People who listen at home to a record player or a streamer on small, sensitive speakers want a stereo tube amplifier that looks like furniture. They want to see the tubes glow, but not the transformers or the wiring. It has one volume control in front. The owner changes worn tubes without tools, and a repairer can take the electronics out without unsoldering anything. The tube types must still be in production.

The amplifier stands on a living-room shelf, and one person lifts it there. It runs from 230 V, 50 Hz mains. It must accept a mains lead with an IEC C13 connector, phono plugs from the source, and 4 mm speaker plugs at 19 mm pitch.

The maker is a two-person cabinetmaking shop that also builds electronics by hand. It has no sheet-bending machine and no money for moulds.

| Target or limit | Value |
|---|---|
| Volume | 20 a year |
| Output, each channel into 6 ohm | at least 2.5 W |
| Source level for that output | 0.5 V |
| Size with controls and connectors, width × depth × height | at most 370 × 400 × 190 mm |
| Mass | at most 8 kg |
| Duty | 6 hours at a time in a 30 °C room |
| Push on a tube when it is plugged in | 50 N |
| Push on the mains connector | 60 N |
| Touch safety | no live part within reach of a 12 mm test finger; metal sheets near mains wiring earthed |
| Materials and bought-in parts | at most €600 a unit |

## Design

## What 2.5 W into 6 ohm asks for

One EL84 pentode per channel, working single-ended, is enough. It wants a load of about 5.2 kilohm, so the output transformer steps down by √(5200/6) = 29:1. At an idle current of about 43 mA (an estimate), the ceiling is 0.043² × 5200 / 2 = 4.8 W. After losses I expect about 3.1 W, still to be tested. The pentode's grid needs several volts and the source gives 0.5 V, so an ECC83 double triode drives each channel. Both types are still in production.

The four heaters take 2 × 0.76 + 2 × 0.30 = 2.12 A, within a 2.5 A winding of the 230 V mains transformer.

The brief gives two pushes, 50 N and 60 N. I add a third load. The owner will sooner or later lift the amplifier by whatever covers the transformers. At the 8 kg limit that is 78 N; doubled for a jerk, I take 160 N.

## Where three kilograms of transformers go

| Choice | Taken | Alternative | Why it loses |
|---|---|---|---|
| Output stage | one EL84 per channel | push-pull pairs | two more tubes and 3.64 A of heater current, for power nobody asked for |
| Transformers | on the top plate, behind the tubes, under a cover | under the plate | fits within 190 mm with a taller case, but heats the space that holds the capacitors |
| Case | glued wooden frame with flat sheets | folded metal chassis | the shop can't bend sheet, and buying in bends for 20 sets works against the €600 |

The tubes stand in a row at 60 mm pitch, which leaves 39 mm between their 21 mm bulbs. The cover starts 105 mm behind the glass, away from its heat. The output transformers' feet are 88 mm long. With 3 mm to spare at each end and 8 mm walls, the cover becomes 110 mm deep.

The mains coil lies front to back and the output coils stand upright. At right angles they pick up less hum.

## One plate carries everything

One top plate carries all the electronics except the volume control and the units on the rear panel. It rests on two ledges in the case and is held by four M4 bolts.

Lifting by the cover pulls 160 N on a pillar in mid-span, between bolts 279 mm apart. Near the pillar, at x = 14 mm, the moment is 80 × 125.5 = 10,040 N·mm. I count only the rear half of the plate: 141 mm, less a 36 mm slot and two 12 mm holes, leaves 81 mm. At 3 mm thick that gives 10,040 / (81 × 3²/6) = 83 MPa, and 5052-H32 yields near 190. A 2 mm plate would see 186 MPa.

The plate is aluminium for its mass. In steel of the same thickness it would weigh 1.2 kg more and use up the whole margin to 8 kg.

## Air in, fingers out

The bottom sheet sits 13.5 mm above the shelf and has 22 slots, 60 × 3 mm, about 3,900 mm² in all. Air leaves round the tube sockets, and through nine 5 mm slots beside the transformers (1,570 mm²) to six 5 mm slots in the cover's back (1,650 mm²). The gap round an output tube's glass is 4.5 mm. None of these openings comes near 12 mm.

The output tubes' glass reaches about 180 °C, and the owner wants to see it glow. So a guard of twelve upright 3 mm rods stands round each, 10 mm from the glass. The rods leave gaps of 8.4 mm, in which a 12 mm fingertip stops about 9 mm short of the glass. Four 5 mm slots in the guard's cap let the heat rise. Two of the rods are feet that push into the top plate in silicone sleeves, so the guard lifts off by hand.

## A frame that cabinetmakers can glue

Four 28 mm oak posts are both corners and feet. The walls are 10 mm oak with 5 mm tenons. Ledges and battens sit in 2.5 mm grooves in the side walls, so wood as well as glue carries the load. The bolt holes are 5.5 mm for M4, which leaves play for the oak.

## A 12 mm bush against a 10 mm wall

The volume control's threaded bush is 12 mm long. Through the wall and a 1 mm nameplate only 1 mm would be left for a 2 mm nut. So the wall has an opening, and a 6 mm fascia glued over it carries the control.

At the back, the connectors sit on a 2 mm panel behind a window in the wall: a C14 inlet, which takes the C13 lead, two phono sockets, and for each speaker a pair of 4 mm posts at 19 mm pitch.

## Materials and processes at 20 a year

| Piece | Material | Process and what it asks |
|---|---|---|
| Posts, walls, fascia, cover boards | oak | sawn, routed, stained; stock cutter radii, bare glue faces |
| Ledges, battens | oak | sawn and drilled in a jig |
| Top plate | aluminium 5052-H32 | laser-cut, countersunk, powder-coated black; underside bare for earth |
| Connector panel | aluminium 5052-H32 | laser-cut, tumbled |
| Nameplate | aluminium 5052-H32 | laser-cut, anodised |
| Bottom cover | galvanised steel, 1.5 mm | laser-cut; needs no coat |
| Cover pillar | aluminium 6061-T6 | sawn hexagon bar, tapped |
| Guard caps and rings | aluminium 5052-H32 | laser-cut, reamed for the rods, tumbled |
| Guard rods and feet | stainless steel 304 | sawn from 3 mm rod; glued with a retaining compound good for 200 °C |
| Knob | acetal | turned, drilled, tapped |
| Circuit board | FR4, 2.4 mm | etched, soldered by hand |

Tubes, sockets, transformers, volume control, switch, connectors, threaded inserts and fasteners are bought.

## Nothing soldered inside the case

1. Glue the frame upside down on a flat table, so that all tops lie flush. Add the fascia and inserts.
2. Fit the volume control and the loaded connector panel, their leads soldered on the bench.
3. Build the chassis: transformers and pillar on the plate, board below it on eight standoffs.
4. Lower the chassis in and bolt it down.
5. From below, join the speaker and volume leads at screw terminals, one earth tag, and two push-on connectors at the switch.
6. Fit the bottom sheet, cover, knob and tubes, and set the guards over the output tubes.

The chassis comes out the same way.

## Check against the brief

The model that follows doesn't yet have the transformer clamps or the cathode fuses named under the weak spots. Both hold up its release.

| Target | Verdict |
|---|---|
| 20 a year | met: no moulds or bending tools |
| 2.5 W a channel | to be tested; about 3.1 W expected |
| 0.5 V source | to be tested; about 0.3 V expected for full output |
| 370 × 400 × 190 mm | met: 330 × 351 × 166 mm, from knob to switch lever |
| 8 kg | met: 6.9 kg |
| 6 hours at 30 °C | to be tested |
| 50 N on a tube | to be tested |
| 60 N on the mains connector | met: about 31 MPa in the panel, which yields near 190; taken by the two middle screws alone, 30 N each, where their 7.5 mm in oak hold several hundred |
| Test finger, earthing | met: widest air opening 5 mm; plate, panel and bottom sheet each have an earth stud |
| Tubes without tools | met: the guards lift off by hand, and the tubes pull straight up |
| Electronics out without unsoldering | met |
| €600 | not costed; four tubes, flat sheets and stock cutters serve it |

Weak spots, all still open:

- **Board under the driver tubes.** No standoff stands between them. A 52 mm front strip of board, taken alone over its 228 mm span, sees about 55 MPa under 50 N. FR4 takes several times that, but the sag has to be measured. If it strains the solder joints, a ninth standoff must go between the driver sockets.
- **Hot glass.** The guards keep fingers off the output tubes, but stand only 10 mm from glass at about 180 °C. How hot they get has to be tested; guards that burn fingers must be made wider.
- **No speaker, no protection.** Nothing clamps the output transformers, so the amplifier must not run without speakers. Each needs a clamp across its primary that bears full drive with no speaker; its voltage and power have to be worked out.
- **Lost bias.** A pentode that loses its bias may load its transformer to about twice the rated 50 mA without blowing a fuse. Each pentode needs a fuse in its cathode lead that blows before the transformer overheats; its rating has to be worked out and tested.
- **Speaker posts.** They are stacked in a 38 mm high window, which is tight for fingers. A trial with plugs has to show whether the window must be taller.
- **Cover top.** Its grain crosses that of the cover's ends, so the corner joints need watching through a heating season before release. Should they open, the top must become veneered plywood.

design.py (build123d, millimetres) builds the pieces and their assembly, and ends with product, the parts list, where each made piece names the folder of its shop programs. Its other words: bodies: what moves as one, the first standing still; joins: how the copies of a body hold; joints: a tree, each at 0 in the pose drawn; holds_by: the pair that keeps a setting, or hand, or load; flexible: thin and springy; cables: drawn only; order: each copy with the way it comes from, and how far; show: about six seconds of the product at work; in_place: wound, tied or threaded where it sits; yearly: how many are made in a year; spec: the ratings, loads, sizes and flows of such a product. Part 1 of 2:

FILE: design.py
"""Single-ended stereo valve amplifier, 2 x 3 W into 6 ohm, in an oak case."""
from math import cos, radians, sin

from build123d import *


# Frame
WIDTH, DEPTH, HEIGHT = 330, 320, 83
POST, POST_R, POST_OUTER_R = 28, 2, 4
WALL, WALL_H, WALL_R, WALL_INSET = 10, 72, 6, 8
TENON_T, TENON_H, TENON_L, RELIEF_D = 5, 52, 10, 6
MORTISE_W, MORTISE_DEEP = 5.2, 10.5
RAIL, RAIL_PLAY, GROOVE_W = 20, 0.6, 20.2  # ledges and battens, located by the posts
INSERT_D, INSERT_L, INSERT_KEY, INSERT_PILOT = 8, 10, 3, 6.5  # M4 inserts in the ledges
WINDOW_L, WINDOW_H, WINDOW_R = 230, 38, 7
POT_ROOM_D, POT_ROOM_DROP = 30, 14
INNER_X, INNER_Y = WIDTH / 2 - WALL_INSET - WALL, DEPTH / 2 - WALL_INSET - WALL
FRONT_L, SIDE_L = WIDTH - 2 * POST, DEPTH - 2 * POST
WALL_Z = HEIGHT - WALL_H / 2
CHEEK = (WALL - TENON_T) / 2
MORTISE_AT = WALL_INSET + WALL / 2 - POST / 2
RAIL_X, RAIL_L = INNER_X + CHEEK - RAIL / 2, SIDE_L - RAIL_PLAY

# Front
FASCIA_L, FASCIA_T, FASCIA_BOTTOM, FASCIA_TOP = FRONT_L - 2, 6, 16, 76
FASCIA_TOP_R, FASCIA_BOTTOM_R, FASCIA_EDGE_R = 28, 6, 4
NAME_L, NAME_H, NAME_T = 148, 31, 1
KNOB_Z, KNOB_D, KNOB_L, KNOB_R, KNOB_GAP = 52, 20, 22, 1.5, 1
SKIRT_D, SKIRT_L, SKIRT_R = 23, 7, 1
DOT_D, DOT_AT, DOT_DEEP, KNOB_START = 2, 6.5, 0.5, 240
RECESS_D, RECESS_L, SET_SCREW_AT, SET_SCREW_D = 16, 5, 11.5, 3
SHAFT_D, SHAFT_L, SHAFT_FLAT, SWEEP = 6, 25, 1.5, 300  # 6 mm potentiometer shaft
POT_D, POT_L, POT_BUSH_L, POT_HOLE, POT_TAB_X, POT_TAB_HOLE = 24, 19, 12, 8.3, 11.5, 3
POT_GANGS, POT_LUG, POT_REACH = (-4, -14), 7.5, 22
BORE_L = SHAFT_L - FASCIA_T - NAME_T - KNOB_GAP  # the shaft's end sets the knob's gap

# Top plate
PLATE_T, PLATE_GAP = 3, 0.6
VALVE_PITCH, VALVE_Y, OUTPUT_HOLE, DRIVER_HOLE = 60, -106, 30, 28
OUTPUTS = [(s * 1.5 * VALVE_PITCH, VALVE_Y) for s in (-1, 1)]
DRIVERS = [(s * 0.5 * VALVE_PITCH, VALVE_Y) for s in (-1, 1)]
STANDOFFS = [(s * x, y) for s in (-1, 1) for x, y in ((114, -119), (114, -53), (48, -53), (48, -19))]
BOLT_Y, BOLT_HOLE = 47.5, 5.5  # the washers hide the holes, which leave play for the oak frame
BOLTS = [(s * RAIL_X, t * BOLT_Y) for s in (-1, 1) for t in (-1, 1)]
M3_HOLE, M4_HOLE, SINK_D, PILOT_D = 3.4, 4.5, 6.72, 2
PLATE_Z = HEIGHT - PLATE_T

# Transformer cover
COVER_L, COVER_W, COVER_H, COVER_Y = 250, 110, 83, 65
COVER_R, REBATE = 8, 4  # sides and lips are one radius thick
COVER_SINK_D, COVER_SINK = 10, 5
DOWEL_D, DOWEL_L, DOWEL_IN, DOWEL_HOLE = 6, 25, 19, 7.5
VENT_W, PILLAR_FLATS, PILLAR_THREAD, PILLAR_DRILL, M4_CORE = 5, 12, 11, 14, 3.3
COVER_VENT_L, COVER_VENTS = 56, [(x, y) for x in (-70, 0, 70) for y in (8, 20)]
COVER_T = COVER_R + REBATE
PILLAR_DRAW = 1  # the screw draws the cover's rim onto the plate
SPAN, SIDE_H, PILLAR_L = COVER_L - 2 * COVER_R, COVER_H - COVER_R, COVER_H - COVER_T - PILLAR_DRAW
DOWELS = [(s * (COVER_L - COVER_T) / 2, COVER_Y) for s in (-1, 1)]

# Transformers
MAINS_X, MAINS_CORE, MAINS_COIL, MAINS_LEG = -62, (84, 70, 36), (55, 41, 62), 17  # EI84, coil along y
MAINS_FEET = [(x, y) for x in (-35, 35) for y in (-28, 28)]
OPT_XS, OPT_CORE, OPT_COIL = (38, 88), (26, 62, 52), (42, 39, 29)  # EI60, gapped, coil along z
OPT_FEET, OPT_FOOT_L, OPT_FOOT_T = [(0, -38), (0, 38)], 88, 1
PRIMARY_TAGS = [(x, 24, 8) for x in (-5, 5)]  # all windings end in insulated flying leads, which start at tags here
HT_TAGS = [(x, -24, 8) for x in (0, 8, 16)]
HEATER_TAGS = [(x, -24, 8) for x in (-16, -8)]
ANODE_TAGS, SPEAKER_TAGS = ([(x, y, 16) for x in (-19, -15)] for y in (-23, 23))
GROMMET_HOLE, GROMMET_OFF = 12, 34
GROMMET_XS = (MAINS_X, *(x - 24 for x in OPT_XS))
GROMMETS = [(x, COVER_Y + s * GROMMET_OFF) for x in GROMMET_XS for s in (-1, 1)]
MAINS_SCREWS = [(MAINS_X + x, COVER_Y + y) for x, y in MAINS_FEET]
OPT_SCREWS = [(x, COVER_Y + y) for x in OPT_XS for _, y in OPT_FEET]
PLATE_VENT_L, PLATE_VENTS = 36, [(x, COVER_Y) for x in (-108, -98, -26, -16, 12, 20, 58, 68, 108)]  # beside the coil and the cores' feet
PLATE_EARTH = (-8, 98)
CHASSIS_SCREWS = [*MAINS_SCREWS, *OPT_SCREWS, (0, COVER_Y)]  # toothed washers lock them, and earth the cores and the pillar

# Valves, on the B9A noval base: nine 1.02 mm pins in 36 degree steps on an 11.89 mm circle
PIN_D, PIN_CIRCLE, PIN_STEP, PIN_FIRST, PIN_L = 1.02, 11.89, 36, 126, 7
BULB_D, GLASS, BUTTON, DOME_H, PIP_D, PIP_H, PIP_BLEND = 21, 0.8, 2.5, 6, 4, 7, 2.5
OUTPUT_H, OUTPUT_MICAS, OUTPUT_ANODE = 54, (10, 36), (16, 11)
DRIVER_H, DRIVER_MICAS, DRIVER_ANODE = 39, (7, 15), (5, 12)
MICA_T, CATHODE_D = 0.4, 2
SOCKET_D, SOCKET_H, TAIL_CIRCLE, TAIL_D, TAIL_HOLE = 25, 11.5, 19, 1.3, 1.6

# Valve guards: a cage of upright rods stands over each output valve and lifts off by hand
GUARD_D, GUARD_BORE, GUARD_T, GUARD_H = 52, 36, 3, 72
GUARD_CIRCLE, GUARD_ROD_D, GUARD_VENT_L, GUARD_VENT_PITCH = 44, 3, 24, 8

# Circuit board
BOARD_L, BOARD_FRONT, BOARD_BACK, BOARD_T, BOARD_HOLE, STANDOFF_L = 244, -132, 10, 2.4, 3.5, 10
BOARD_Z = PLATE_Z - STANDOFF_L - BOARD_T
POWER_PITCH, SIGNAL_PITCH, TERMINAL_HOLE, CLAMP_Z = 7.5, 5, 1.3, BOARD_Z - 4
TERMINALS = {  # screw terminals under the board: first pin, step to the next, count; the wires enter left of the step
    "HT": ((-109, -22), (0, POWER_PITCH), 4), "HEATER": ((-109, -42), (0, SIGNAL_PITCH), 2),
    **{f"{name} {side}": ((x + u, y + v), (step, 0), count) for name, valves, (u, v), step, count in (
        ("VOLUME", DRIVERS, (-3, 56), -SIGNAL_PITCH, 2), ("SPEAKER", DRIVERS, (27, 53), SIGNAL_PITCH, 4), ("OUTPUT", OUTPUTS, (6.5, 53), POWER_PITCH, 2))
       for side, (x, y) in zip("LR", valves)}}

# Connector panel, as seen from behind
PANEL_L, PANEL_H, PANEL_T, PANEL_PILOT = 256, 62, 2, 8
PANEL_SCREWS = [(x, y) for x in (-110, 0, 110) for y in (-26, 26)]
PHONOS, PHONO_HOLE = [(-102, y) for y in (9, -9)], 8.2
POST_PITCH, POST_HOLE, POST_FLATS = 19, 8, 6.5  # 4 mm banana pair
RED_POSTS, BLACK_POSTS = ([(x, s * POST_PITCH / 2) for x in (74, -74)] for s in (-1, 1))
SWITCH_X, FUSE_X, M12_HOLE, FUSE_FLATS = -42, 42, 12.2, 11.2
PANEL_EARTHS = [(100, 9), (100, -9)]  # the inlet's earth has the upper stud to itself
SWITCH_PIVOT, SWITCH_THROW, SWITCH_KEY = 7.8, 26, (1.6, 0.8)
SWITCH_TAGS = [(x, y, -25) for y in (-5.25, 5.25) for x in (-9.5, 0)]
RECEPTACLE_L, RECEPTACLE_Z = 22, -22
FUSE_TAGS = [(0, 0, -36), (0, 3.5, -32)]
PHONO_TAGS = [(0, 1.5, -13), (0, -2, -13)]
INLET_W, INLET_H, INLET_SCREWS = 27.5, 20, [(-20, 0), (20, 0)]  # IEC 60320 C14
INLET_TAGS = [(-7, -2, -21), (7, -2, -21), (0, 2, -21)]  # live, neutral, earth
INLET_FLOOR, INLET_PINS = -13.5, (12, 12, 15)  # earth makes first

# Bottom cover
BOTTOM_T, BOTTOM_GAP, BOTTOM_HOLE, BATTEN_Z = 1.5, 1, 4, 15
BOTTOM_SCREW_YS = (-105, 0, 105)
BOTTOM_SCREWS = [(s * RAIL_X, y) for s in (-1, 1) for y in BOTTOM_SCREW_YS]
BOTTOM_VENT_L, BOTTOM_VENT_W = 60, 3
BOTTOM_VENTS = [(20 * i, y) for i in range(-5, 6) for y in (-85, 45)]
BOTTOM_EARTH = (-100, 100)

# Tags, washers and cable holders
TAG_T, TAG_EYE, TOOTHED_T, BOARD_WASHER_T, WASHER_T, M4_NUT_H, INSULATOR_T = 0.3, (10.3, 0, 4.9), 0.5, 0.4, 0.8, 3.2, 2
CLIP_D, CLIP_T, CLIP_W, CLIP_REACH, CLIP_YS, CLIP_PILOT_D, CLIP_PILOT = 6, 1.2, 10, 11, (-60, 60), 2.5, 14
CLIP_EYE = (0, CLIP_REACH, CLIP_T + CLIP_D / 2)
WIRE_D, HEAVY_D, SUPPLY_BUNDLE, TIE_DROP = 1.6, 2, 5.2, 4.5

UP = (Align.CENTER, Align.CENTER, Align.MIN)
DOWN = (Align.CENTER, Align.CENTER, Align.MAX)


def polar(d, angle):
    return d / 2 * cos(radians(angle)), d / 2 * sin(radians(angle))


def noval(circle):
    return [polar(circle, PIN_FIRST + i * PIN_STEP) for i in range(9)]


def pads(name):
    (x, y), (dx, dy), count = TERMINALS[name]
    return [(x + i * dx, y + i * dy) for i in range(count)]


def holes(d, places):
    with Locations(*places):
        Circle(d / 2, mode=Mode.SUBTRACT)


# Oak frame. A wall lies on its inner face, with y upward from its middle.

def make_post():
    with BuildPart() as post:
        Box(POST, POST, HEIGHT, align=UP)
        outer, *others = post.edges().filter_by(Axis.Z).sort_by_distance((-POST, -POST, 0))
        fillet(others, POST_R)
        fillet(post.edges().filter_by(Axis.Z).sort_by_distance(outer.center())[0], POST_OUTER_R)
        for face in (Plane((POST / 2, MORTISE_AT, WALL_Z), (0, 0, 1), (1, 0, 0)), Plane((MORTISE_AT, POST / 2, WALL_Z), (0, 0, 1), (0, 1, 0))):
            with BuildSketch(face):
                SlotCenterToCenter(TENON_H, MORTISE_W)
            extrude(amount=-MORTISE_DEEP, mode=Mode.SUBTRACT)
    return post.part


def tenoned_wall(length):
    with BuildPart() as wall:
        Box(length, WALL_H, WALL, align=UP)
        fillet(wall.edges().group_by(Axis.Z)[-1].sort_by(Axis.Y)[-1], WALL_R)
        with BuildSketch(Plane.XY.offset(CHEEK)):
            Rectangle(length + 2 * TENON_L, TENON_H)
            with GridLocations(length + RELIEF_D, TENON_H, 2, 2):
                Circle(RELIEF_D / 2, mode=Mode.SUBTRACT)  # cutter relief, so that the shoulder closes
        extrude(amount=TENON_T)
    return wall.part


def make_front_wall():
    with BuildPart() as wall:
        add(tenoned_wall(FRONT_L))
        with BuildSketch(), Locations((0, KNOB_Z - WALL_Z - POT_ROOM_DROP / 2)):
            SlotCenterToCenter(POT_ROOM_DROP, POT_ROOM_D, rotation=90)
        extrude(amount=WALL, mode=Mode.SUBTRACT)
    return wall.part


def make_rear_wall():
    with BuildPart() as wall:
        add(tenoned_wall(FRONT_L))
        with BuildSketch():
            RectangleRounded(WINDOW_L, WINDOW_H, WINDOW_R)
        extrude(amount=WALL, mode=Mode.SUBTRACT)
        with Locations(*PANEL_SCREWS):
            Cylinder(PILOT_D / 2, PANEL_PILOT, align=UP, mode=Mode.SUBTRACT)
    return wall.part


GROOVES = [z - WALL_Z + GROOVE_W / 2 for z in (BATTEN_Z, PLATE_Z - RAIL)]


def make_side_wall():
    with BuildPart() as wall:
        add(tenoned_wall(SIDE_L))
        with Locations(*[(0, y) for y in GROOVES]):
            Box(SIDE_L, GROOVE_W, CHEEK, align=UP, mode=Mode.SUBTRACT)
    return wall.part


def rail(d, places):
    with BuildPart() as strip:
        with BuildSketch():
            Rectangle(RAIL, RAIL_L)
            holes(d, places)
        extrude(amount=RAIL)
    return strip.part


LEDGE_HOLES = [(0, s * BOLT_Y) for s in (-1, 1)]
BATTEN_HOLES = [(0, y) for y in BOTTOM_SCREW_YS]


def make_ledge():
    return rail(INSERT_PILOT, LEDGE_HOLES)


def make_batten():
    with BuildPart() as batten:
        add(rail(PILOT_D, BATTEN_HOLES))
        with BuildSketch(Plane.YZ.offset(-RAIL / 2)), Locations(*[(y, RAIL / 2) for y in CLIP_YS]):
            Circle(CLIP_PILOT_D / 2)
        extrude(amount=CLIP_PILOT, mode=Mode.SUBTRACT)
    return batten.part


def make_fascia():
    with BuildPart() as fascia:
        with BuildSketch() as face:
            with Locations((0, (FASCIA_TOP + FASCIA_BOTTOM) / 2 - KNOB_Z)):
                Rectangle(FASCIA_L, FASCIA_TOP - FASCIA_BOTTOM)
            fillet(face.vertices().group_by(Axis.Y)[-1], FASCIA_TOP_R)
            fillet(face.vertices().group_by(Axis.Y)[0], FASCIA_BOTTOM_R)
        extrude(amount=FASCIA_T)
        fillet(fascia.edges().group_by(Axis.Z)[-1], FASCIA_EDGE_R)
        Hole(POT_HOLE / 2)
        with Locations((POT_TAB_X, 0)):
            Hole(POT_TAB_HOLE / 2)
    return fascia.part


def make_nameplate():
    with BuildPart() as plate:
        with BuildSketch():
            SlotOverall(NAME_L, NAME_H)
            holes(POT_HOLE, [(0, 0)])
        extrude(amount=NAME_T)
    return plate.part


def make_knob():
    with BuildPart() as knob:
        with BuildSketch(Plane.XZ) as profile:
            Polygon((RECESS_D / 2, 0), (SKIRT_D / 2, 0), (SKIRT_D / 2, SKIRT_L), (KNOB_D / 2, SKIRT_L), (KNOB_D / 2, KNOB_L), (0, KNOB_L),
                    (0, BORE_L), (SHAFT_D / 2, BORE_L), (SHAFT_D / 2, RECESS_L), (RECESS_D / 2, RECESS_L), align=None)
            fillet(profile.vertices().sort_by_distance((KNOB_D / 2, KNOB_L, 0))[0], KNOB_R)
            fillet(profile.vertices().sort_by_distance((SKIRT_D / 2, SKIRT_L, 0))[0], SKIRT_R)
        revolve(axis=Axis.Z)
        with Locations((DOT_AT, 0, KNOB_L)):
            Cylinder(DOT_D / 2, DOT_DEEP, align=DOWN, mode=Mode.SUBTRACT)
        with BuildSketch(Plane.YZ), Locations((0, SET_SCREW_AT)):
            Circle(SET_SCREW_D / 2)  # tapped, under the index dot
        extrude(amount=KNOB_D, mode=Mode.SUBTRACT)
    return knob.part


# Transformer cover

def make_cover_top():
    with BuildPart() as top:
        Box(SPAN, COVER_W, COVER_T, align=UP)
        fillet(top.edges().filter_by(Axis.X).group_by(Axis.Z)[-1], COVER_R)
        with GridLocations(0, COVER_W - COVER_R, 1, 2):
            Box(SPAN, COVER_R, REBATE, align=UP, mode=Mode.SUBTRACT)
        with Locations((0, 0, COVER_T)):
            CounterBoreHole(M4_HOLE / 2, COVER_SINK_D / 2, COVER_SINK)
    return top.part


def make_cover_end():
    with BuildPart() as end:
        Box(COVER_W, COVER_H, COVER_T, align=(Align.CENTER, Align.MIN, Align.MIN))
        inner, lower = end.faces().sort_by(Axis.Z)[0], end.faces().sort_by(Axis.Y)[0]
        fillet(end.edges() - inner.edges() - lower.edges(), COVER_R)
        with BuildSketch():
            Rectangle(COVER_W, 2 * COVER_H)
            Rectangle(COVER_W - 2 * COVER_R, 2 * (COVER_H - COVER_T), mode=Mode.SUBTRACT)
        extrude(amount=REBATE, mode=Mode.SUBTRACT)
        with Locations(Plane.XZ), Locations((0, COVER_T / 2)):
            Hole(DOWEL_D / 2, DOWEL_IN + 1)
    return end.part


def make_cover_front():
    with BuildPart() as side:
        Box(SPAN, SIDE_H, COVER_R, align=UP)
    return side.part


def make_cover_back():
    with BuildPart() as side:
        add(make_cover_front())
        with BuildSketch(), Locations(*COVER_VENTS):
            SlotOverall(COVER_VENT_L, VENT_W)
        extrude(amount=COVER_R, mode=Mode.SUBTRACT)
    return side.part


def make_cover_pillar():
    with BuildPart() as pillar:
        with BuildSketch():
            RegularPolygon(PILLAR_FLATS / 2, 6, major_radius=False)
        extrude(amount=PILLAR_L)
        with Locations(Rot(180, 0, 0), Pos(0, 0, PILLAR_L)):
            CounterBoreHole(M4_CORE / 2, 2, PILLAR_THREAD, PILLAR_DRILL)  # M4 in both ends
    return pillar.part


# Valve guards

GUARD_PLACES = [polar(GUARD_CIRCLE, 30 * i) for i in range(12)]  # every sixth rod is a foot
GUARD_FEET = [(x + u, y + v) for x, y in OUTPUTS for u, v in GUARD_PLACES[::6]]
GUARD_RODS = [(x + u, y + v) for x, y in OUTPUTS for i, (u, v) in enumerate(GUARD_PLACES) if i % 6]


def make_guard_cap():
    with BuildPart() as cap:
        with BuildSketch():
            Circle(GUARD_D / 2)
            holes(GUARD_ROD_D, GUARD_PLACES)
            with GridLocations(GUARD_VENT_PITCH, 0, 4, 1):
                SlotOverall(GUARD_VENT_L, VENT_W, rotation=90, mode=Mode.SUBTRACT)
        extrude(amount=GUARD_T)
    return cap.part


def make_guard_ring():
    with BuildPart() as ring:
        with BuildSketch():
            Circle(GUARD_D / 2)
            holes(GUARD_ROD_D, GUARD_PLACES)
            holes(GUARD_BORE, [(0, 0)])
        extrude(amount=GUARD_T)
    return ring.part


def make_guard_rod():
    with BuildPart() as rod:
        Cylinder(GUARD_ROD_D / 2, GUARD_H, align=UP)
    return rod.part


def make_guard_foot():
    with BuildPart() as foot:
        Cylinder(GUARD_ROD_D / 2, GUARD_H + PLATE_T, align=UP)
    return foot.part


# Sheet metal and circuit board

def between_posts(gap):
    """The outline of a sheet that lies between the walls, notched round the posts."""
    with BuildSketch() as outline:
        Rectangle(2 * (INNER_X - gap), 2 * (INNER_Y - gap))
        with GridLocations(WIDTH - POST, DEPTH - POST, 2, 2):
            RectangleRounded(POST + 2 * gap, POST + 2 * gap, POST_R + gap, mode=Mode.SUBTRACT)
    return outline.sketch


def make_top_plate():
    with BuildPart() as plate:
        with BuildSketch():
            add(between_posts(PLATE_GAP))
            holes(OUTPUT_HOLE, OUTPUTS)
            holes(DRIVER_HOLE, DRIVERS)
            holes(BOLT_HOLE, BOLTS)
            holes(M4_HOLE, [*CHASSIS_SCREWS, PLATE_EARTH, *GUARD_FEET])
            holes(GROMMET_HOLE, GROMMETS)
            holes(DOWEL_HOLE, DOWELS)
            with Locations(*PLATE_VENTS):
                SlotOverall(PLATE_VENT_L, VENT_W, rotation=90, mode=Mode.SUBTRACT)
        extrude(amount=PLATE_T)
        with Locations(*[(x, y, PLATE_T) for x, y in STANDOFFS]):
            CounterSinkHole(M3_HOLE / 2, SINK_D / 2, counter_sink_angle=90)
    return plate.part


def make_bottom_cover():
    with BuildPart() as cover:
        with BuildSketch():
            add(between_posts(BOTTOM_GAP))
            holes(BOTTOM_HOLE, BOTTOM_SCREWS)
            holes(M4_HOLE, [BOTTOM_EARTH])
            with Locations(*BOTTOM_VENTS):
                SlotOverall(BOTTOM_VENT_L, BOTTOM_VENT_W, rotation=90, mode=Mode.SUBTRACT)
        extrude(amount=BOTTOM_T)
    return cover.part


def flatted(d, flats):
    """A circle with flats above and below, against turning."""
    with BuildSketch() as section:
        Circle(d / 2)
        Rectangle(d, flats, mode=Mode.INTERSECT)
    return section.sketch


def make_connector_panel():
    with BuildPart() as panel:
        with BuildSketch():
            RectangleRounded(PANEL_L, PANEL_H, 2)
            RectangleRounded(INLET_W, INLET_H, 2, mode=Mode.SUBTRACT)
            with Locations(*RED_POSTS, *BLACK_POSTS):
                add(flatted(POST_HOLE, POST_FLATS), mode=Mode.SUBTRACT)
            with Locations((FUSE_X, 0)):
                add(flatted(M12_HOLE, FUSE_FLATS), mode=Mode.SUBTRACT)
            holes(M3_HOLE, PANEL_SCREWS + INLET_SCREWS)
            holes(M4_HOLE, PANEL_EARTHS)
            holes(PHONO_HOLE, PHONOS)
            holes(M12_HOLE, [(SWITCH_X, 0)])
            with Locations((SWITCH_X, M12_HOLE / 2)):
                Rectangle(SWITCH_KEY[0], 2 * SWITCH_KEY[1])  # key for the switch's bush
        extrude(amount=-PANEL_T)
    return panel.part

def make_circuit_board():
    with BuildPart() as board:
        with BuildSketch():
            with Locations((0, (BOARD_FRONT + BOARD_BACK) / 2)):
                Rectangle(BOARD_L, BOARD_BACK - BOARD_FRONT)
            holes(BOARD_HOLE, STANDOFFS)
            holes(TAIL_HOLE, [(x + u, y + v) for x, y in OUTPUTS + DRIVERS for u, v in noval(TAIL_CIRCLE)])
            holes(TERMINAL_HOLE, [pad for name in TERMINALS for pad in pads(name)])
        extrude(amount=BOARD_T)
    return board.part


# Bought units, to their usual sizes

def bulb(height, inset):
    """The solid of a valve's bulb without its pip, less inset all round."""
    with BuildPart() as solid:
        Cylinder(BULB_D / 2 - inset, height - inset, align=UP)
        fillet(solid.edges().sort_by(Axis.Z)[-1], DOME_H - inset)
        fillet(solid.edges().sort_by(Axis.Z)[0], 1.5)
    return solid.part


def make_glass(height):
    with BuildPart() as glass:
        add(bulb(height, 0))
        add(split(bulb(height, GLASS), Plane.XY.offset(BUTTON), mode=Mode.PRIVATE), mode=Mode.SUBTRACT)
        with Locations((0, 0, height)):
            Cone(PIP_D / 2, 0.7, PIP_H, align=UP)
        fillet(glass.edges().filter_by(GeomType.CIRCLE).sort_by_distance((0, 0, height))[0], PIP_BLEND)
        with Locations(*noval(PIN_CIRCLE)):
            Cylinder(PIN_D / 2, BUTTON, align=UP, mode=Mode.SUBTRACT)
    return glass.part


def make_getter(height, band):
    with BuildPart() as getter:
        add(bulb(height, GLASS))
        add(bulb(height, GLASS + 0.3), mode=Mode.SUBTRACT)
        split(bisect_by=Plane.XY.offset(height - band))
    return getter.part


def make_electrodes(micas, anode):
    with BuildPart() as system:  # pins, cathode, grids and anodes are insulated from each other, but one solid here
        with Locations(*[(x, y, -PIN_L) for x, y in noval(PIN_CIRCLE)]):
            Cylinder(PIN_D / 2, PIN_L + micas[0], align=UP)
        with Locations((0, 0, micas[0])):
            Cylinder(PIN_CIRCLE / 2 + 1, 0.3, align=DOWN)  # screen
            Cylinder(CATHODE_D / 2, micas[1] - micas[0] + 8, align=UP)
        with BuildSketch(Plane.XY.offset(micas[0] + MICA_T)):
            RectangleRounded(*anode, min(anode) / 2 - 1)
        extrude(amount=micas[1] - micas[0] - MICA_T)
        with Locations((0, 0, micas[1] + 8)):
            Cylinder(4, 1.5, align=UP)  # getter cup
    return system.part


def make_socket():
    with BuildPart() as socket:
        Cylinder(SOCKET_D / 2, SOCKET_H, align=UP)
        chamfer(socket.edges().sort_by(Axis.Z)[-1], 0.5)
        with Locations(*[(x, y, SOCKET_H) for x, y in noval(PIN_CIRCLE)]):
            Hole(0.5, PIN_L + 1)  # sprung contacts
        with Locations(*noval(TAIL_CIRCLE)):
            Cylinder(TAIL_D / 2, BOARD_T + 1.5, align=DOWN)
    return socket.part

def make_mains_core():
    with BuildPart() as core:
        with Locations((0, 0, MAINS_LEG)):
            Box(*MAINS_CORE, align=UP)
        with Locations(*MAINS_FEET):
            Cylinder(4.5, MAINS_LEG, align=UP)
            Cylinder(2, MAINS_LEG - 2, align=UP, mode=Mode.SUBTRACT)
        add(make_mains_winding(), mode=Mode.SUBTRACT)
    return core.part


def make_mains_winding():
    with BuildPart() as winding:
        with Locations((0, 0, MAINS_LEG + MAINS_CORE[2] / 2)):
            Box(*MAINS_COIL)
        fillet(winding.edges().filter_by(Axis.Y), 10)
        with Locations(*PRIMARY_TAGS, *HT_TAGS, *HEATER_TAGS):
            Box(2.8, 8, 0.6)
    return winding.part


def make_output_core():
    with BuildPart() as core:
        Box(*OPT_CORE, align=UP)
        Box(OPT_CORE[0], OPT_FOOT_L, OPT_FOOT_T, align=UP)
        with Locations(*OPT_FEET):
            Hole(M4_HOLE / 2)
        add(make_output_winding(), mode=Mode.SUBTRACT)
    return core.part


def make_output_winding():
    with BuildPart() as winding:
        with Locations((0, 0, OPT_CORE[2] / 2)):
            Box(*OPT_COIL)
        fillet(winding.edges().filter_by(Axis.Z), 4)
        with Locations(*ANODE_TAGS, *SPEAKER_TAGS):
            Box(0.6, 9, 2.8)
    return winding.part


POT_LUGS = [[(x, 1 - POT_REACH, z) for x in (0, POT_LUG, -POT_LUG)] for z in POT_GANGS]  # wiper, top, ground


def make_pot_body():
    with BuildPart() as body:
        Cylinder(POT_D / 2, POT_L, align=DOWN)
        Cylinder(4, POT_BUSH_L, align=UP)
        with Locations(*[(x, -POT_REACH / 2, z) for gang in POT_LUGS for x, _, z in gang]):
            Box(2.2, POT_REACH, 0.5)
        with Locations((POT_TAB_X, 0, 0.5)):
            Box(0.9, 2.4, 2)
        Cylinder(SHAFT_D / 2 + 0.03, POT_BUSH_L, align=UP, mode=Mode.SUBTRACT)
    return body.part


def make_pot_shaft():
    with BuildPart() as shaft:
        Cylinder(SHAFT_D / 2 - 0.02, SHAFT_L, align=UP)
        chamfer(shaft.edges().sort_by(Axis.Z)[-1], 0.5)
        with Locations((SHAFT_D / 2, 0, POT_BUSH_L + 1)):
            Box(2 * SHAFT_FLAT, SHAFT_D, SHAFT_L, align=UP, mode=Mode.SUBTRACT)
    return shaft.part


def make_inlet():
    with BuildPart() as inlet:
        with BuildSketch():
            RectangleRounded(31, 24, 2)
            with Locations(*INLET_SCREWS):
                Circle(5)
            make_hull()
        extrude(amount=3)
        with BuildSketch():
            RectangleRounded(INLET_W - 0.4, INLET_H - 0.4, 2.3)
        extrude(amount=-16)
        with BuildSketch(Plane.XY.offset(3)):
            Polygon((-12.3, -8.3), (12.3, -8.3), (12.3, 3.3), (7.3, 8.3), (-7.3, 8.3), (-12.3, 3.3), align=None)
        extrude(amount=INLET_FLOOR - 3, mode=Mode.SUBTRACT)
        for (x, y, _), pin in zip(INLET_TAGS, INLET_PINS):
            with Locations((x, y, INLET_FLOOR)):
                Box(2, 4, pin, align=UP)
                Box(0.8, 4.8, 10.5, align=DOWN)
        with Locations(*[(x, y, 3) for x, y in INLET_SCREWS]):
            CounterSinkHole(M3_HOLE / 2, SINK_D / 2, counter_sink_angle=90)
    return inlet.part


def make_switch_body():
    with BuildPart() as body:  # case, brass bush and tags are one solid
        Box(29, 19, 20, align=DOWN)
        Cylinder(6, 12, align=UP)
        with Locations((6, 0)):
            Box(1.8, 1.9, 12, align=UP, mode=Mode.SUBTRACT)  # keyway
        with Locations((0, 0, 3)):
            Cylinder(4.37, 9, align=UP, mode=Mode.SUBTRACT)
        with Locations(*SWITCH_TAGS):
            Box(0.8, 6.3, 10)
    return body.part


def make_switch_lever():
    with BuildPart() as lever:
        Sphere(4.32)
        Cone(2, 3, 21, align=UP)
        fillet(lever.edges().sort_by(Axis.Z)[-1], 2)
    return lever.part


def make_fuse_holder():
    with BuildPart() as holder:
        Cylinder(7.5, 3, align=UP)
        Cylinder(6, 11, align=UP)  # the cap unscrews with the fuse in it, but is fast here
        with Locations((0, 0, 11)):
            Box(1.2, 8, 3, mode=Mode.SUBTRACT)
        extrude(flatted(12, FUSE_FLATS - 0.2), -12)
        Cylinder(5, 30, align=DOWN)
        with Locations(*FUSE_TAGS):
            Box(3.5, 0.6, 13)
    return holder.part


def make_phono_body():
    """Carries the 8.3 mm barrel of a standard phono socket, insulated from the panel."""
    with BuildPart() as body:
        Cylinder(6, 2, align=UP)
        Cylinder(4, 9, align=DOWN)
        with Locations(*PHONO_TAGS):
            Box(2, 0.5, 9)
    return body.part


def make_speaker_post():
    with BuildPart() as post:  # the cap unscrews from a level cross hole for a bare wire, but is shut and fast here
        Cylinder(2, 20, align=DOWN)
        Cylinder(2, 4, align=UP)
        with Locations((0, 0, 4)):
            Cylinder(6, 18, align=UP)
        chamfer(post.edges().sort_by(Axis.Z)[-1], 1)
        with Locations((0, 0, 22)):
            Hole(2, 17)
    return post.part


def make_post_collar():
    with BuildPart() as collar:
        Cylinder(6, 4, align=UP)
        extrude(flatted(POST_HOLE - 0.2, POST_FLATS - 0.2), 0.2 - PANEL_T)
        Hole(2)
    return collar.part


def make_grommet():
    with BuildPart() as grommet:
        with Locations((0, 0, 1), (0, 0, -PLATE_T - 1)):
            Cylinder(8, 2)
        fillet(grommet.edges().filter_by(GeomType.CIRCLE), 0.8)
        Cylinder(GROMMET_HOLE / 2, PLATE_T, align=DOWN)
        Hole(4)
    return grommet.part


def make_tag():
    with BuildPart() as tag:
        Cylinder(3.5, TAG_T, align=UP)
        Box(5.6, 3.5, TAG_T, align=(Align.MIN, Align.CENTER, Align.MIN))
        with Locations(Location((5.5, 0, TAG_T / 2), (0, -45, 0))):
            Box(8.5, 3.5, TAG_T, align=(Align.MIN, Align.CENTER, Align.CENTER))
        Hole(2.15)
    return tag.part


def make_receptacle():
    """Grips a 6.3 x 0.8 tab to DIN 46244."""
    with BuildPart() as receptacle:  # contact and sleeve are one solid
        Box(4.5, 9, 13, align=DOWN)
        Cylinder(2, RECEPTACLE_L, align=DOWN)
        Box(0.76, 6.5, 8.5, align=DOWN, mode=Mode.SUBTRACT)
    return receptacle.part


def make_clip():
    with BuildPart() as clip:
        with BuildSketch(Plane.YZ):
            with Locations((-CLIP_W / 2, 0)):
                Rectangle(CLIP_REACH + CLIP_W / 2, 2 * CLIP_T, align=Align.MIN)
            with Locations(CLIP_EYE[1:]):
                Circle(CLIP_D / 2 + CLIP_T)
                Circle(CLIP_D / 2, mode=Mode.SUBTRACT)
        extrude(amount=CLIP_W / 2, both=True)
        Hole(2.2)
    return clip.part


def make_tie(bundle):
    with BuildPart() as tie:
        Cylinder(bundle / 2 + 1, 2.5)
        with Locations((0, bundle / 2 + 1.8)):
            Box(5, 3.6, 4.7)
            Box(2, 3.6, 3.1, mode=Mode.SUBTRACT)  # slot for the tail
        Hole(bundle / 2)
    return tie.part


def make_ring(d, bore, h):
    with BuildPart() as ring:
        Cylinder(d / 2, h, align=UP)
        Hole(bore / 2)
    return ring.part


def make_nut(d, flats, h, collar=0):
    with BuildPart() as nut:
        with BuildSketch():
            RegularPolygon(flats / 2, 6, major_radius=False)
        extrude(amount=h)
        Cylinder(flats / 2 - 0.3, h + collar, align=UP)
        Hole(d / 2)
    return nut.part


def make_screw(d, length, head_d, head_h, kind):
    with BuildPart() as screw:
        Cylinder(d / 2, length, align=DOWN)
        if kind == "countersunk":
            Cone(d / 2, head_d / 2, head_h, align=DOWN)
        elif kind != "set":
            Cylinder(head_d / 2, head_h, align=UP)
            fillet(screw.edges().sort_by(Axis.Z)[-1], head_h * (0.5 if kind == "pan" else 0.1))
        with BuildSketch(screw.faces().sort_by(Axis.Z)[-1]):
            if kind == "pan":
                Rectangle(d, d / 4)
                Rectangle(d / 4, d)
            else:
                RegularPolygon(head_d / 5 if head_h else d / 4, 6, major_radius=False)
        extrude(amount=-0.4 * d, mode=Mode.SUBTRACT)
    return screw.part


def make_insert():
    with BuildPart() as insert:
        Cylinder(INSERT_D / 2, INSERT_L, align=DOWN)
        Hole(2)
        with BuildSketch():
            RegularPolygon(2.1, 6, major_radius=False)
        extrude(amount=-INSERT_KEY, mode=Mode.SUBTRACT)
    return insert.part


def make_dowel():
    with BuildPart() as dowel:
        Cylinder(DOWEL_D / 2, DOWEL_L)
        chamfer(dowel.edges().filter_by(GeomType.CIRCLE), 1)
    return dowel.part


# Places. On a wall, z points outward and y up.

def facing(turn, distance, z):
    return Rot(0, 0, turn) * Pos(0, -distance, z) * Rot(90, 0, 0)


def on(face, places, z=0):
    return [face * Pos(x, y, z) for x, y in places]


def behind(face, places, z):
    return [place * Rot(180, 0, 0) for place in on(face, places, -z)]


TOP, REAR = Pos(0, 0, HEIGHT), facing(180, INNER_Y, WALL_Z)
POT = facing(0, INNER_Y + WALL, KNOB_Z)
SHAFT = POT * Rot(0, 0, KNOB_START)
KNOB = SHAFT * Pos(0, 0, FASCIA_T + NAME_T + KNOB_GAP)
SWITCH, FUSE = REAR * Pos(SWITCH_X, 0, -PANEL_T) * Rot(0, 0, 90), REAR * Pos(FUSE_X, 0)
RECEPTACLES = on(SWITCH, [tag[:2] for tag in SWITCH_TAGS[1::2]], RECEPTACLE_Z)
COVER, MAINS = TOP * Pos(0, COVER_Y), TOP * Pos(MAINS_X, COVER_Y)
COVER_SEAT, OPTS = COVER * Pos(0, 0, COVER_H - COVER_SINK), [TOP * Pos(x, COVER_Y) for x in OPT_XS]
BOARD, BOTTOM = Pos(0, 0, BOARD_Z), Pos(0, 0, BATTEN_Z - BOTTOM_T)
SEAT = BOARD * Pos(0, 0, BOARD_T + SOCKET_H)
SPEAKERS = RED_POSTS + BLACK_POSTS
SPEAKER_LUGS = behind(REAR, SPEAKERS, PANEL_T + INSULATOR_T + M4_NUT_H)  # between two nuts
EARTH_HEADS = [*on(REAR, PANEL_EARTHS), TOP * Pos(*PLATE_EARTH), BOTTOM * Pos(*BOTTOM_EARTH) * Rot(180, 0, 0)]
EARTH_SEATS = [head * Pos(0, 0, -t) * Rot(180, 0, 0) for head, t in zip(EARTH_HEADS, (PANEL_T, PANEL_T, PLATE_T, BOTTOM_T))]
EARTH_TAGS = (1, 2, 2, 1)  # one for each wire
EARTH_LUGS = [seat * Pos(0, 0, TOOTHED_T + i * TAG_T) * Rot(0, 0, 90 * i) for seat, n in zip(EARTH_SEATS, EARTH_TAGS) for i in range(n)]
CLIPS = [facing(turn, RAIL / 2 - RAIL_X, BATTEN_Z + RAIL / 2) * Pos(s * y, 0) for turn, s in ((90, 1), (-90, -1)) for y in CLIP_YS]
CLIP_SEATS = [clip * Pos(0, 0, 2 * CLIP_T) for clip in CLIPS]
TIES = [*on(TOP, GROMMETS, -PLATE_T - TIE_DROP), SWITCH * Pos(0, 0, -60), REAR * Pos(0, -2, -42)]  # under the grommets, behind switch and inlet


# Wiring. Wires are hooked through their tags and soldered; at the board they end in screw terminals.
# The ferrules, the sleeves on mains tags and the twist of the pairs are left off

def at(place, point=(0, 0, 0)):
    return (place * Pos(*point)).position


def wire(colour, *points, d=WIRE_D):
    points = [Vector(p) for p in points]
    ways = [(b - a).normalized() for a, b in zip(points[:1] + points[:-1], points[1:] + points[-1:])]
    return {"d": d, "finish": f"{colour} plastic", "through": [["frame", tuple(p), tuple(w)] for p, w in zip(points, ways)]}


def tied(n, angle, circle=WIRE_D, steps=(6, 0, -6)):
    """A lead's way through a tie, beside the others."""
    return [at(TIES[n], (*polar(circle, angle), z)) for z in steps]


def down(n, angle, circle=WIRE_D):
    """A lead's way down through a grommet and its tie."""
    return tied(n, angle, circle, (PLATE_T + TIE_DROP + 4, 0, -7))


def clipped(n, angle):
    """A lead's way forward through a clip."""
    x, z = polar(CLIP_D - HEAVY_D, angle)
    return [at(CLIPS[n], CLIP_EYE) + (x, y, z) for y in (12, 0, -12)]


def into(name, i):
    """A lead's way up and into its clamp under the board."""
    clamp, mouth = Vector(*pads(name)[i], CLAMP_Z), Vector(0, 0, 1).cross(Vector(TERMINALS[name][1])).normalized()
    return clamp + mouth * 16 - (0, 0, 12), clamp + mouth * 11, clamp


def off(point, forward, up=0, right=0):
    return point + (right, -forward, up)


def mains_wiring():
    """Live: inlet, fuse, switch, primary. Neutral: inlet, switch, primary. Earth: inlet, panel, and from there the other sheets."""
    live, neutral, earth = (at(REAR, p) for p in INLET_TAGS)
    poles, fuse = [at(SWITCH, p) for p in SWITCH_TAGS], [at(FUSE, p) for p in FUSE_TAGS]
    inlet, to_plate, to_bottom, plate, to_board, bottom = (at(lug, TAG_EYE) for lug in EARTH_LUGS)
    yield wire("brown", live, *tied(7, 180), off(fuse[0], 20, 0, 18), off(fuse[0], 8), fuse[0])
    yield wire("brown", fuse[1], off(fuse[1], 8, 6), off(poles[0], 20, 10, -20), off(poles[0], 8), poles[0])
    yield wire("blue", neutral, *tied(7, 0), off(poles[2], 30, 0, -24), off(poles[2], 10), poles[2])
    for i, colour in enumerate(("brown", "blue")):
        yield wire(colour, at(MAINS, PRIMARY_TAGS[i]), *down(1, 180 - 180 * i), (-30, 74 - 2 * i, 58), (30, 66 - 2 * i, 47),
                   *tied(6, 180 * i - 90, steps=(-6, 0, 6)), at(RECEPTACLES[i], (0, 0, -RECEPTACLE_L)))
    # The bottom cover's lead makes a loop, so that the cover can be laid aside
    green = [(earth, off(earth, 12, 12), off(inlet, 38, 6, 14), inlet), (to_plate, off(to_plate, 34, 6), (-60, 84, 52), off(plate, 8, -12), plate),
             (to_bottom, off(to_bottom, 20, 6), (-110, 80, 30), (-108, 44, 24), (-84, 30, 24), (-70, 70, 24), off(bottom, 4, 6, 8), bottom)]
    yield from (wire("green", *points, d=HEAVY_D) for points in green)  # green and yellow
    yield wire("black", to_board, off(to_board, 6, -8), (-26, 40, 64), (-60, 6, 44), (-104, -14, 44), *into("HT", 0))
    for i, colour in enumerate(("red", "black", "red")):
        yield wire(colour, at(MAINS, HT_TAGS[i]), *down(0, 66 - 66 * i, SUPPLY_BUNDLE - HEAVY_D), (-100, 20, 46 + 2 * i), *into("HT", i + 1))
    for i in (0, 1):
        yield wire("yellow", at(MAINS, HEATER_TAGS[i]), *down(0, 140 + 80 * i, SUPPLY_BUNDLE - HEAVY_D), (-88, 16, 40 + 2 * i), (-112, -26, 40 + 2 * i), *into("HEATER", i), d=HEAVY_D)


def channel_wiring(n, side):
    """The secondary's red lead is in phase with the orange anode lead, so that the feedback is negative."""
    # Input and volume leads are screened cable; core and screen lie side by side here
    s, (wiper, top, ground) = 2 * n - 1, (at(POT, lug) for lug in POT_LUGS[n])
    for i, colour in enumerate(("red", "black")):
        post, phono = at(SPEAKER_LUGS[n + 2 * i], TAG_EYE), at(REAR * Pos(*PHONOS[n]), PHONO_TAGS[i])
        low, turn, lane, feed, tap = 26 + 2 * i, 120 * n + 60 * i - 40, (24, 50)[n], (top, ground)[i], (wiper, ground)[i]
        yield wire(("red", "orange")[i], at(OPTS[n], ANODE_TAGS[i]), *down(2 + 2 * n, 180 * i), ((8, 104)[n], 14, low + 18), ((0, 104)[n], -22, low + 18), *into(f"OUTPUT {side}", i))
        yield wire(colour, at(OPTS[n], SPEAKER_TAGS[i]), *down(3 + 2 * n, 180 * i), (lane + 2 * i, 56, 66), (lane + 2 * i, 14, 50), (lane + 2 * i, -26, 48), *into(f"SPEAKER {side}", 3 * i))
        yield wire(colour, post, off(post, 14, 0, 14 * s), *clipped(2 * n + 1, 200 + 60 * i), *clipped(2 * n, 200 + 60 * i), (100 * s, -70, low), ((-14, 84)[n], -44, low + 6),
                   *into(f"SPEAKER {side}", 1 + i), d=HEAVY_D)
        yield wire(("grey", "black")[i], phono, off(phono, 12), *clipped(3, turn), *clipped(2, turn), (90, -104 - 4 * n, low), (feed.X + 8, -122 - 4 * n, 24), off(feed, -5, 2 * n - 4), feed)
        yield wire(("white", "black")[i], tap, off(tap, -5, 2 * n - 3), (tap.X + 14 * s, -108, 30 + 3 * n), *into(f"VOLUME {side}", 1 - i))


def case_bond():
    """The potentiometer's case is tied to its ground lug."""
    lug, case = at(POT, POT_LUGS[1][2]), at(POT, (-POT_LUG, -POT_LUG, -POT_L))
    return wire("black", lug, off(lug, -8, 3), off(case, -3, -3), case)


# Words for the product's lists

def made(name, material, finish):
    return {name: {"folder": name.lower().replace(" ", "_"), "material": material, "finish": finish}}


def unit(bought, material, finish, grams, *threads):
    return {"bought": bought, "material": material, "finish": finish, "grams": grams, "threads": list(threads)}


def thread(d, pitch, z0, z1, male=False, xy=(0, 0)):
    return {"male": male, "d": d, "pitch": pitch, "from": [*xy, z0], "to": [*xy, z1]}


def copies(name, first, last=None):
    return [f"{name}-{n}" for n in (range(first, last + 1) if last else range(1, first + 1))]


def put(names, way=None, travel=40):
    return {"put": [names] if isinstance(names, str) else names, **({"from": way, "travel": travel} if way else {})}


def valve(kind, n):
    return [f"{kind} valve{part}-{n}" for part in ("", " electrodes", " getter")] + copies(f"{kind} valve mica", 2 * n - 1, 2 * n)


LEFT, RIGHT, FORE, AFT, BELOW, ABOVE = [-1, 0, 0], [1, 0, 0], [0, -1, 0], [0, 1, 0], [0, 0, -1], [0, 0, 1]
OAK = "#8a5226 stained oak"
EL84, ECC83 = "output pentode valve EL84, noval, heater 6.3 V 0.76 A", "double triode valve ECC83, noval, heater 6.3 V 0.3 A"
MAINS_UNIT = "mains transformer EI84, 230 V to 230-0-230 V 120 mA and 6.3 V 2.5 A, 70 VA, with thermal fuse"
OPT_UNIT = "single-ended output transformer EI60, gapped, 5.2 kohm to 6 ohm, 50 mA, 5 W"
POT_UNIT = "dual rotary potentiometer 24 mm, 2 x 100k log, D shaft 25, M8 x 12 bush"
SWITCH_UNIT, POST_UNIT = "double-pole mains toggle switch, 10 A 250 V, M12 bush", "binding post 4 mm, M4 stud, 16 A"
PHONO_UNIT = "phono socket, 8.3 mm barrel, insulated M8 body"
M8_NUT = unit("thin panel nut M8x0.75, hexagon 10, 2 thick, brass", "brass", "nickel", 0.6, thread(8, 0.75, 0, 2))
TAG = unit("solder tag M4, tail bent up 45 deg", "brass, tinned", "tinned", 0.15)


def side_frame(n, front, rear, inward):
    return [put(f"Side wall-{n}"), put(f"Post-{front}", FORE), put(f"Post-{rear}", AFT), put([f"Ledge-{n}", f"Batten-{n}"], inward)]


def earth_point(n, head, nut):
    tags = [f"Earth tag-{i + 1}" for i in range(sum(EARTH_TAGS[:n - 1]), sum(EARTH_TAGS[:n]))]
    return [put(f"Earth stud-{n}", head), *[put(name, nut, 20) for name in (f"Toothed washer-{n}", *tags, f"Earth nut-{n}")]]

def from_below(name, n, inward):
    """Two copies that come up inside the frame and move out to a side."""
    return {"put": copies(name, n, n + 1), "path": [[inward, 0, 0], [0, 0, -60]]}


def guard_rods(n):
    return copies("Guard rod", 10 * n - 9, 10 * n) + copies("Guard foot", 2 * n - 1, 2 * n)


def guard(n, side):
    """Glued on the bench, then set over its valve."""
    steps = [put(f"Guard cap-{n}"), put(guard_rods(n), BELOW), put(f"Guard ring-{n}", BELOW), put(copies("Guard sleeve", 2 * n - 1, 2 * n), BELOW)]
    return [{"group": f"{side} guard", "steps": steps}, put(f"@{side} guard", ABOVE, 80)]


if __name__ == "__main__":
    post, side_wall, ledge, batten, cover_end = make_post(), make_side_wall(), make_ledge(), make_batten(), make_cover_end()
    socket, grommet, tag, dowel, mica = make_socket(), make_grommet(), make_tag(), make_dowel(), make_ring(BULB_D - 2 * GLASS, CATHODE_D, MICA_T)
    speaker_post, collar, phono, barrel = make_speaker_post(), make_post_collar(), make_phono_body(), make_ring(8.3, 3.2, 9)
    output_glass, output_getter, output_system = make_glass(OUTPUT_H), make_getter(OUTPUT_H, 7.5), make_electrodes(OUTPUT_MICAS, OUTPUT_ANODE)
    driver_glass, driver_getter, driver_system = make_glass(DRIVER_H), make_getter(DRIVER_H, 13), make_electrodes(DRIVER_MICAS, DRIVER_ANODE)
    output_core, output_winding, insert, receptacle = make_output_core(), make_output_winding(), make_insert(), make_receptacle()
    bolt, m4_screw, sunk_screw = make_screw(4, 16, 7, 4, "cap"), make_screw(4, 12, 8, 3.1, "pan"), make_screw(3, 8, SINK_D, 1.86, "countersunk")
    board_screw, inlet_screw = make_screw(3, 6, 5.6, 2.4, "pan"), make_screw(3, 12, SINK_D, 1.86, "countersunk")
    panel_screw, bottom_screw = make_screw(2.9, 9.5, 5.5, 2.4, "pan"), make_screw(2.9, 16, 5.5, 2.4, "pan")
    lock_nut, m4_nut, m3_nut, standoff = make_nut(4, 7, M4_NUT_H, 1.8), make_nut(4, 7, M4_NUT_H), make_nut(3, 5.5, 2.4, 1.6), make_nut(3, 5.5, STANDOFF_L)
    m8_nut, m12_nut = make_nut(8, 10, 2), make_nut(12, 14, 2)
    washer, insulator = make_ring(9, 4.3, WASHER_T), make_ring(12, 4.1, INSULATOR_T)
    toothed, board_washer = make_ring(8, 4.3, TOOTHED_T), make_ring(6, 3.2, BOARD_WASHER_T)  # their teeth are left off
    clip, clip_screw, tie = make_clip(), make_screw(3.5, 16, 6.6, 2.9, "pan"), make_tie(2 * WIRE_D)
    guard_cap, guard_ring, guard_rod, guard_foot = make_guard_cap(), make_guard_ring(), make_guard_rod(), make_guard_foot()
    guard_sleeve = make_ring(M4_HOLE + 0.04, GUARD_ROD_D - 0.04, PLATE_T)  # stretched over its foot
    assembly = Compound(children=[
        *[Pos(x * (WIDTH - POST) / 2, y * (DEPTH - POST) / 2) * Rot(0, 0, 90 * i) * post for i, (x, y) in enumerate(((-1, -1), (1, -1), (1, 1), (-1, 1)))],  # Post
        facing(0, INNER_Y, WALL_Z) * make_front_wall(),  # Front wall-1

        REAR * make_rear_wall(),  # Rear wall-1
        *[facing(turn, INNER_X, WALL_Z) * side_wall for turn in (-90, 90)],  # Side wall
        *[Rot(0, 0, turn) * Pos(RAIL_X, 0, PLATE_Z - RAIL) * ledge for turn in (180, 0)],  # Ledge
        *[Rot(0, 0, turn) * Pos(RAIL_X, 0, BATTEN_Z) * batten for turn in (180, 0)],  # Batten
        POT * make_fascia(),  # Fascia-1
        POT * Pos(0, 0, FASCIA_T) * make_nameplate(),  # Nameplate-1
        POT * make_pot_body(),  # Potentiometer-1
        SHAFT * make_pot_shaft(),  # Potentiometer shaft-1
        POT * Pos(0, 0, FASCIA_T + NAME_T) * m8_nut,  # Potentiometer nut-1
        KNOB * make_knob(),  # Knob-1
        KNOB * Pos(SHAFT_D / 2 - SHAFT_FLAT + 8, 0, SET_SCREW_AT) * Rot(0, 90, 0) * make_screw(SET_SCREW_D, 8, SET_SCREW_D, 0, "set"),  # Set screw-1
        Pos(0, 0, PLATE_Z) * make_top_plate(),  # Top plate-1
        *[p * bolt for p in on(TOP, BOLTS, WASHER_T)],  # Plate bolt
        *[p * washer for p in on(TOP, BOLTS) + [COVER_SEAT] + CLIP_SEATS],  # Washer
        *[p * insert for p in on(TOP, BOLTS, -PLATE_T)],  # Ledge insert
        BOARD * make_circuit_board(),  # Circuit board-1
        *[p * standoff for p in on(BOARD, STANDOFFS, BOARD_T)],  # Standoff
        *[p * sunk_screw for p in on(TOP, STANDOFFS)],  # Standoff screw
        *[p * board_washer for p in behind(BOARD, STANDOFFS, 0)],  # Board washer
        *[p * board_screw for p in behind(BOARD, STANDOFFS, BOARD_WASHER_T)],  # Board screw
        *[p * socket for p in on(BOARD, OUTPUTS + DRIVERS, BOARD_T)],  # Valve socket
        *[p * output_glass for p in on(SEAT, OUTPUTS)],  # Output valve
        *[p * output_system for p in on(SEAT, OUTPUTS)],  # Output valve electrodes
        *[p * output_getter for p in on(SEAT, OUTPUTS)],  # Output valve getter
        *[p * Pos(0, 0, z) * mica for p in on(SEAT, OUTPUTS) for z in OUTPUT_MICAS],  # Output valve mica
        *[p * driver_glass for p in on(SEAT, DRIVERS)],  # Driver valve
        *[p * driver_system for p in on(SEAT, DRIVERS)],  # Driver valve electrodes
        *[p * driver_getter for p in on(SEAT, DRIVERS)],  # Driver valve getter
        *[p * Pos(0, 0, z) * mica for p in on(SEAT, DRIVERS) for z in DRIVER_MICAS],  # Driver valve mica
        *[p * guard_cap for p in on(TOP, OUTPUTS, GUARD_H - GUARD_T)],  # Guard cap
        *[p * guard_ring for p in on(TOP, OUTPUTS)],  # Guard ring
        *[p * guard_rod for p in on(TOP, GUARD_RODS)],  # Guard rod
        *[p * guard_foot for p in on(TOP, GUARD_FEET, -PLATE_T)],  # Guard foot
        *[p * guard_sleeve for p in on(TOP, GUARD_FEET, -PLATE_T)],  # Guard sleeve
        MAINS * make_mains_core(),  # Mains transformer-1
        MAINS * make_mains_winding(),  # Mains transformer winding-1
        *[p * output_core for p in OPTS],  # Output transformer
        *[p * output_winding for p in OPTS],  # Output transformer winding
        *[p * m4_screw for p in behind(TOP, CHASSIS_SCREWS, PLATE_T + TOOTHED_T)],  # Chassis screw
        *[p * lock_nut for p in on(TOP, OPT_SCREWS, OPT_FOOT_T)],  # Transformer nut
        *[p * grommet for p in on(TOP, GROMMETS)],  # Grommet
        COVER * make_cover_pillar(),  # Cover pillar-1
        COVER * Pos(0, 0, COVER_H - COVER_T) * make_cover_top(),  # Cover top-1
        *[COVER * facing(turn, COVER_L / 2 - COVER_T, 0) * cover_end for turn in (-90, 90)],  # Cover end
        COVER * facing(0, COVER_W / 2 - COVER_R, SIDE_H / 2) * make_cover_front(),  # Cover front-1
        COVER * facing(180, COVER_W / 2 - COVER_R, SIDE_H / 2) * make_cover_back(),  # Cover back-1
        *[p * dowel for p in on(TOP, DOWELS, DOWEL_IN - DOWEL_L / 2)],  # Dowel
        COVER_SEAT * Pos(0, 0, WASHER_T) * make_screw(4, 16, 8, 3.1, "pan"),  # Cover screw-1
        REAR * make_connector_panel(),  # Connector panel-1
        *[p * panel_screw for p in behind(REAR, PANEL_SCREWS, PANEL_T)],  # Panel screw
        REAR * make_inlet(),  # Mains inlet-1
        *[p * inlet_screw for p in on(REAR, INLET_SCREWS, 3)],  # Inlet screw
        *[p * m3_nut for p in behind(REAR, INLET_SCREWS, PANEL_T)],  # Inlet nut
        SWITCH * make_switch_body(),  # Mains switch-1
        SWITCH * Pos(0, 0, SWITCH_PIVOT) * Rot(0, -SWITCH_THROW / 2, 0) * make_switch_lever(),  # Mains switch lever-1
        *[p * receptacle for p in RECEPTACLES],  # Receptacle
        FUSE * make_fuse_holder(),  # Fuse holder-1
        *[p * m12_nut for p in on(REAR, [(SWITCH_X, 0)]) + behind(REAR, [(FUSE_X, 0)], PANEL_T)],  # Panel nut
        *[p * phono for p in on(REAR, PHONOS)],  # Phono socket
        *[p * barrel for p in on(REAR, PHONOS, 2)],  # Phono socket barrel
        *[p * m8_nut for p in behind(REAR, PHONOS, PANEL_T)],  # Phono nut
        *[p * speaker_post for p in on(REAR, SPEAKERS)],  # Speaker post
        *[p * collar for p in on(REAR, RED_POSTS)],  # Red collar
        *[p * collar for p in on(REAR, BLACK_POSTS)],  # Black collar
        *[p * insulator for p in behind(REAR, SPEAKERS, PANEL_T)],  # Insulating washer
        *[p * tag for p in SPEAKER_LUGS],  # Speaker tag
        *[p * Pos(0, 0, z) * m4_nut for z in (-M4_NUT_H, TAG_T) for p in SPEAKER_LUGS],  # Speaker nut
        *[p * m4_screw for p in EARTH_HEADS],  # Earth stud
        *[p * toothed for p in EARTH_SEATS + behind(TOP, CHASSIS_SCREWS, PLATE_T)],  # Toothed washer
        *[p * tag for p in EARTH_LUGS],  # Earth tag
        *[p * Pos(0, 0, TOOTHED_T + n * TAG_T) * lock_nut for p, n in zip(EARTH_SEATS, EARTH_TAGS)],  # Earth nut
        *[p * clip for p in CLIPS],  # Cable clip
        *[p * Pos(0, 0, WASHER_T) * clip_screw for p in CLIP_SEATS],  # Clip screw
        TIES[0] * make_tie(SUPPLY_BUNDLE),  # Supply tie-1
        *[p * tie for p in TIES[1:]],  # Cable tie
        BOTTOM * make_bottom_cover(),  # Bottom cover-1
        *[p * bottom_screw for p in behind(BOTTOM, BOTTOM_SCREWS, 0)],  # Bottom screw
    ])

product = {
    "name": "Single-ended stereo valve amplifier in an oak case",
    "yearly": 20,
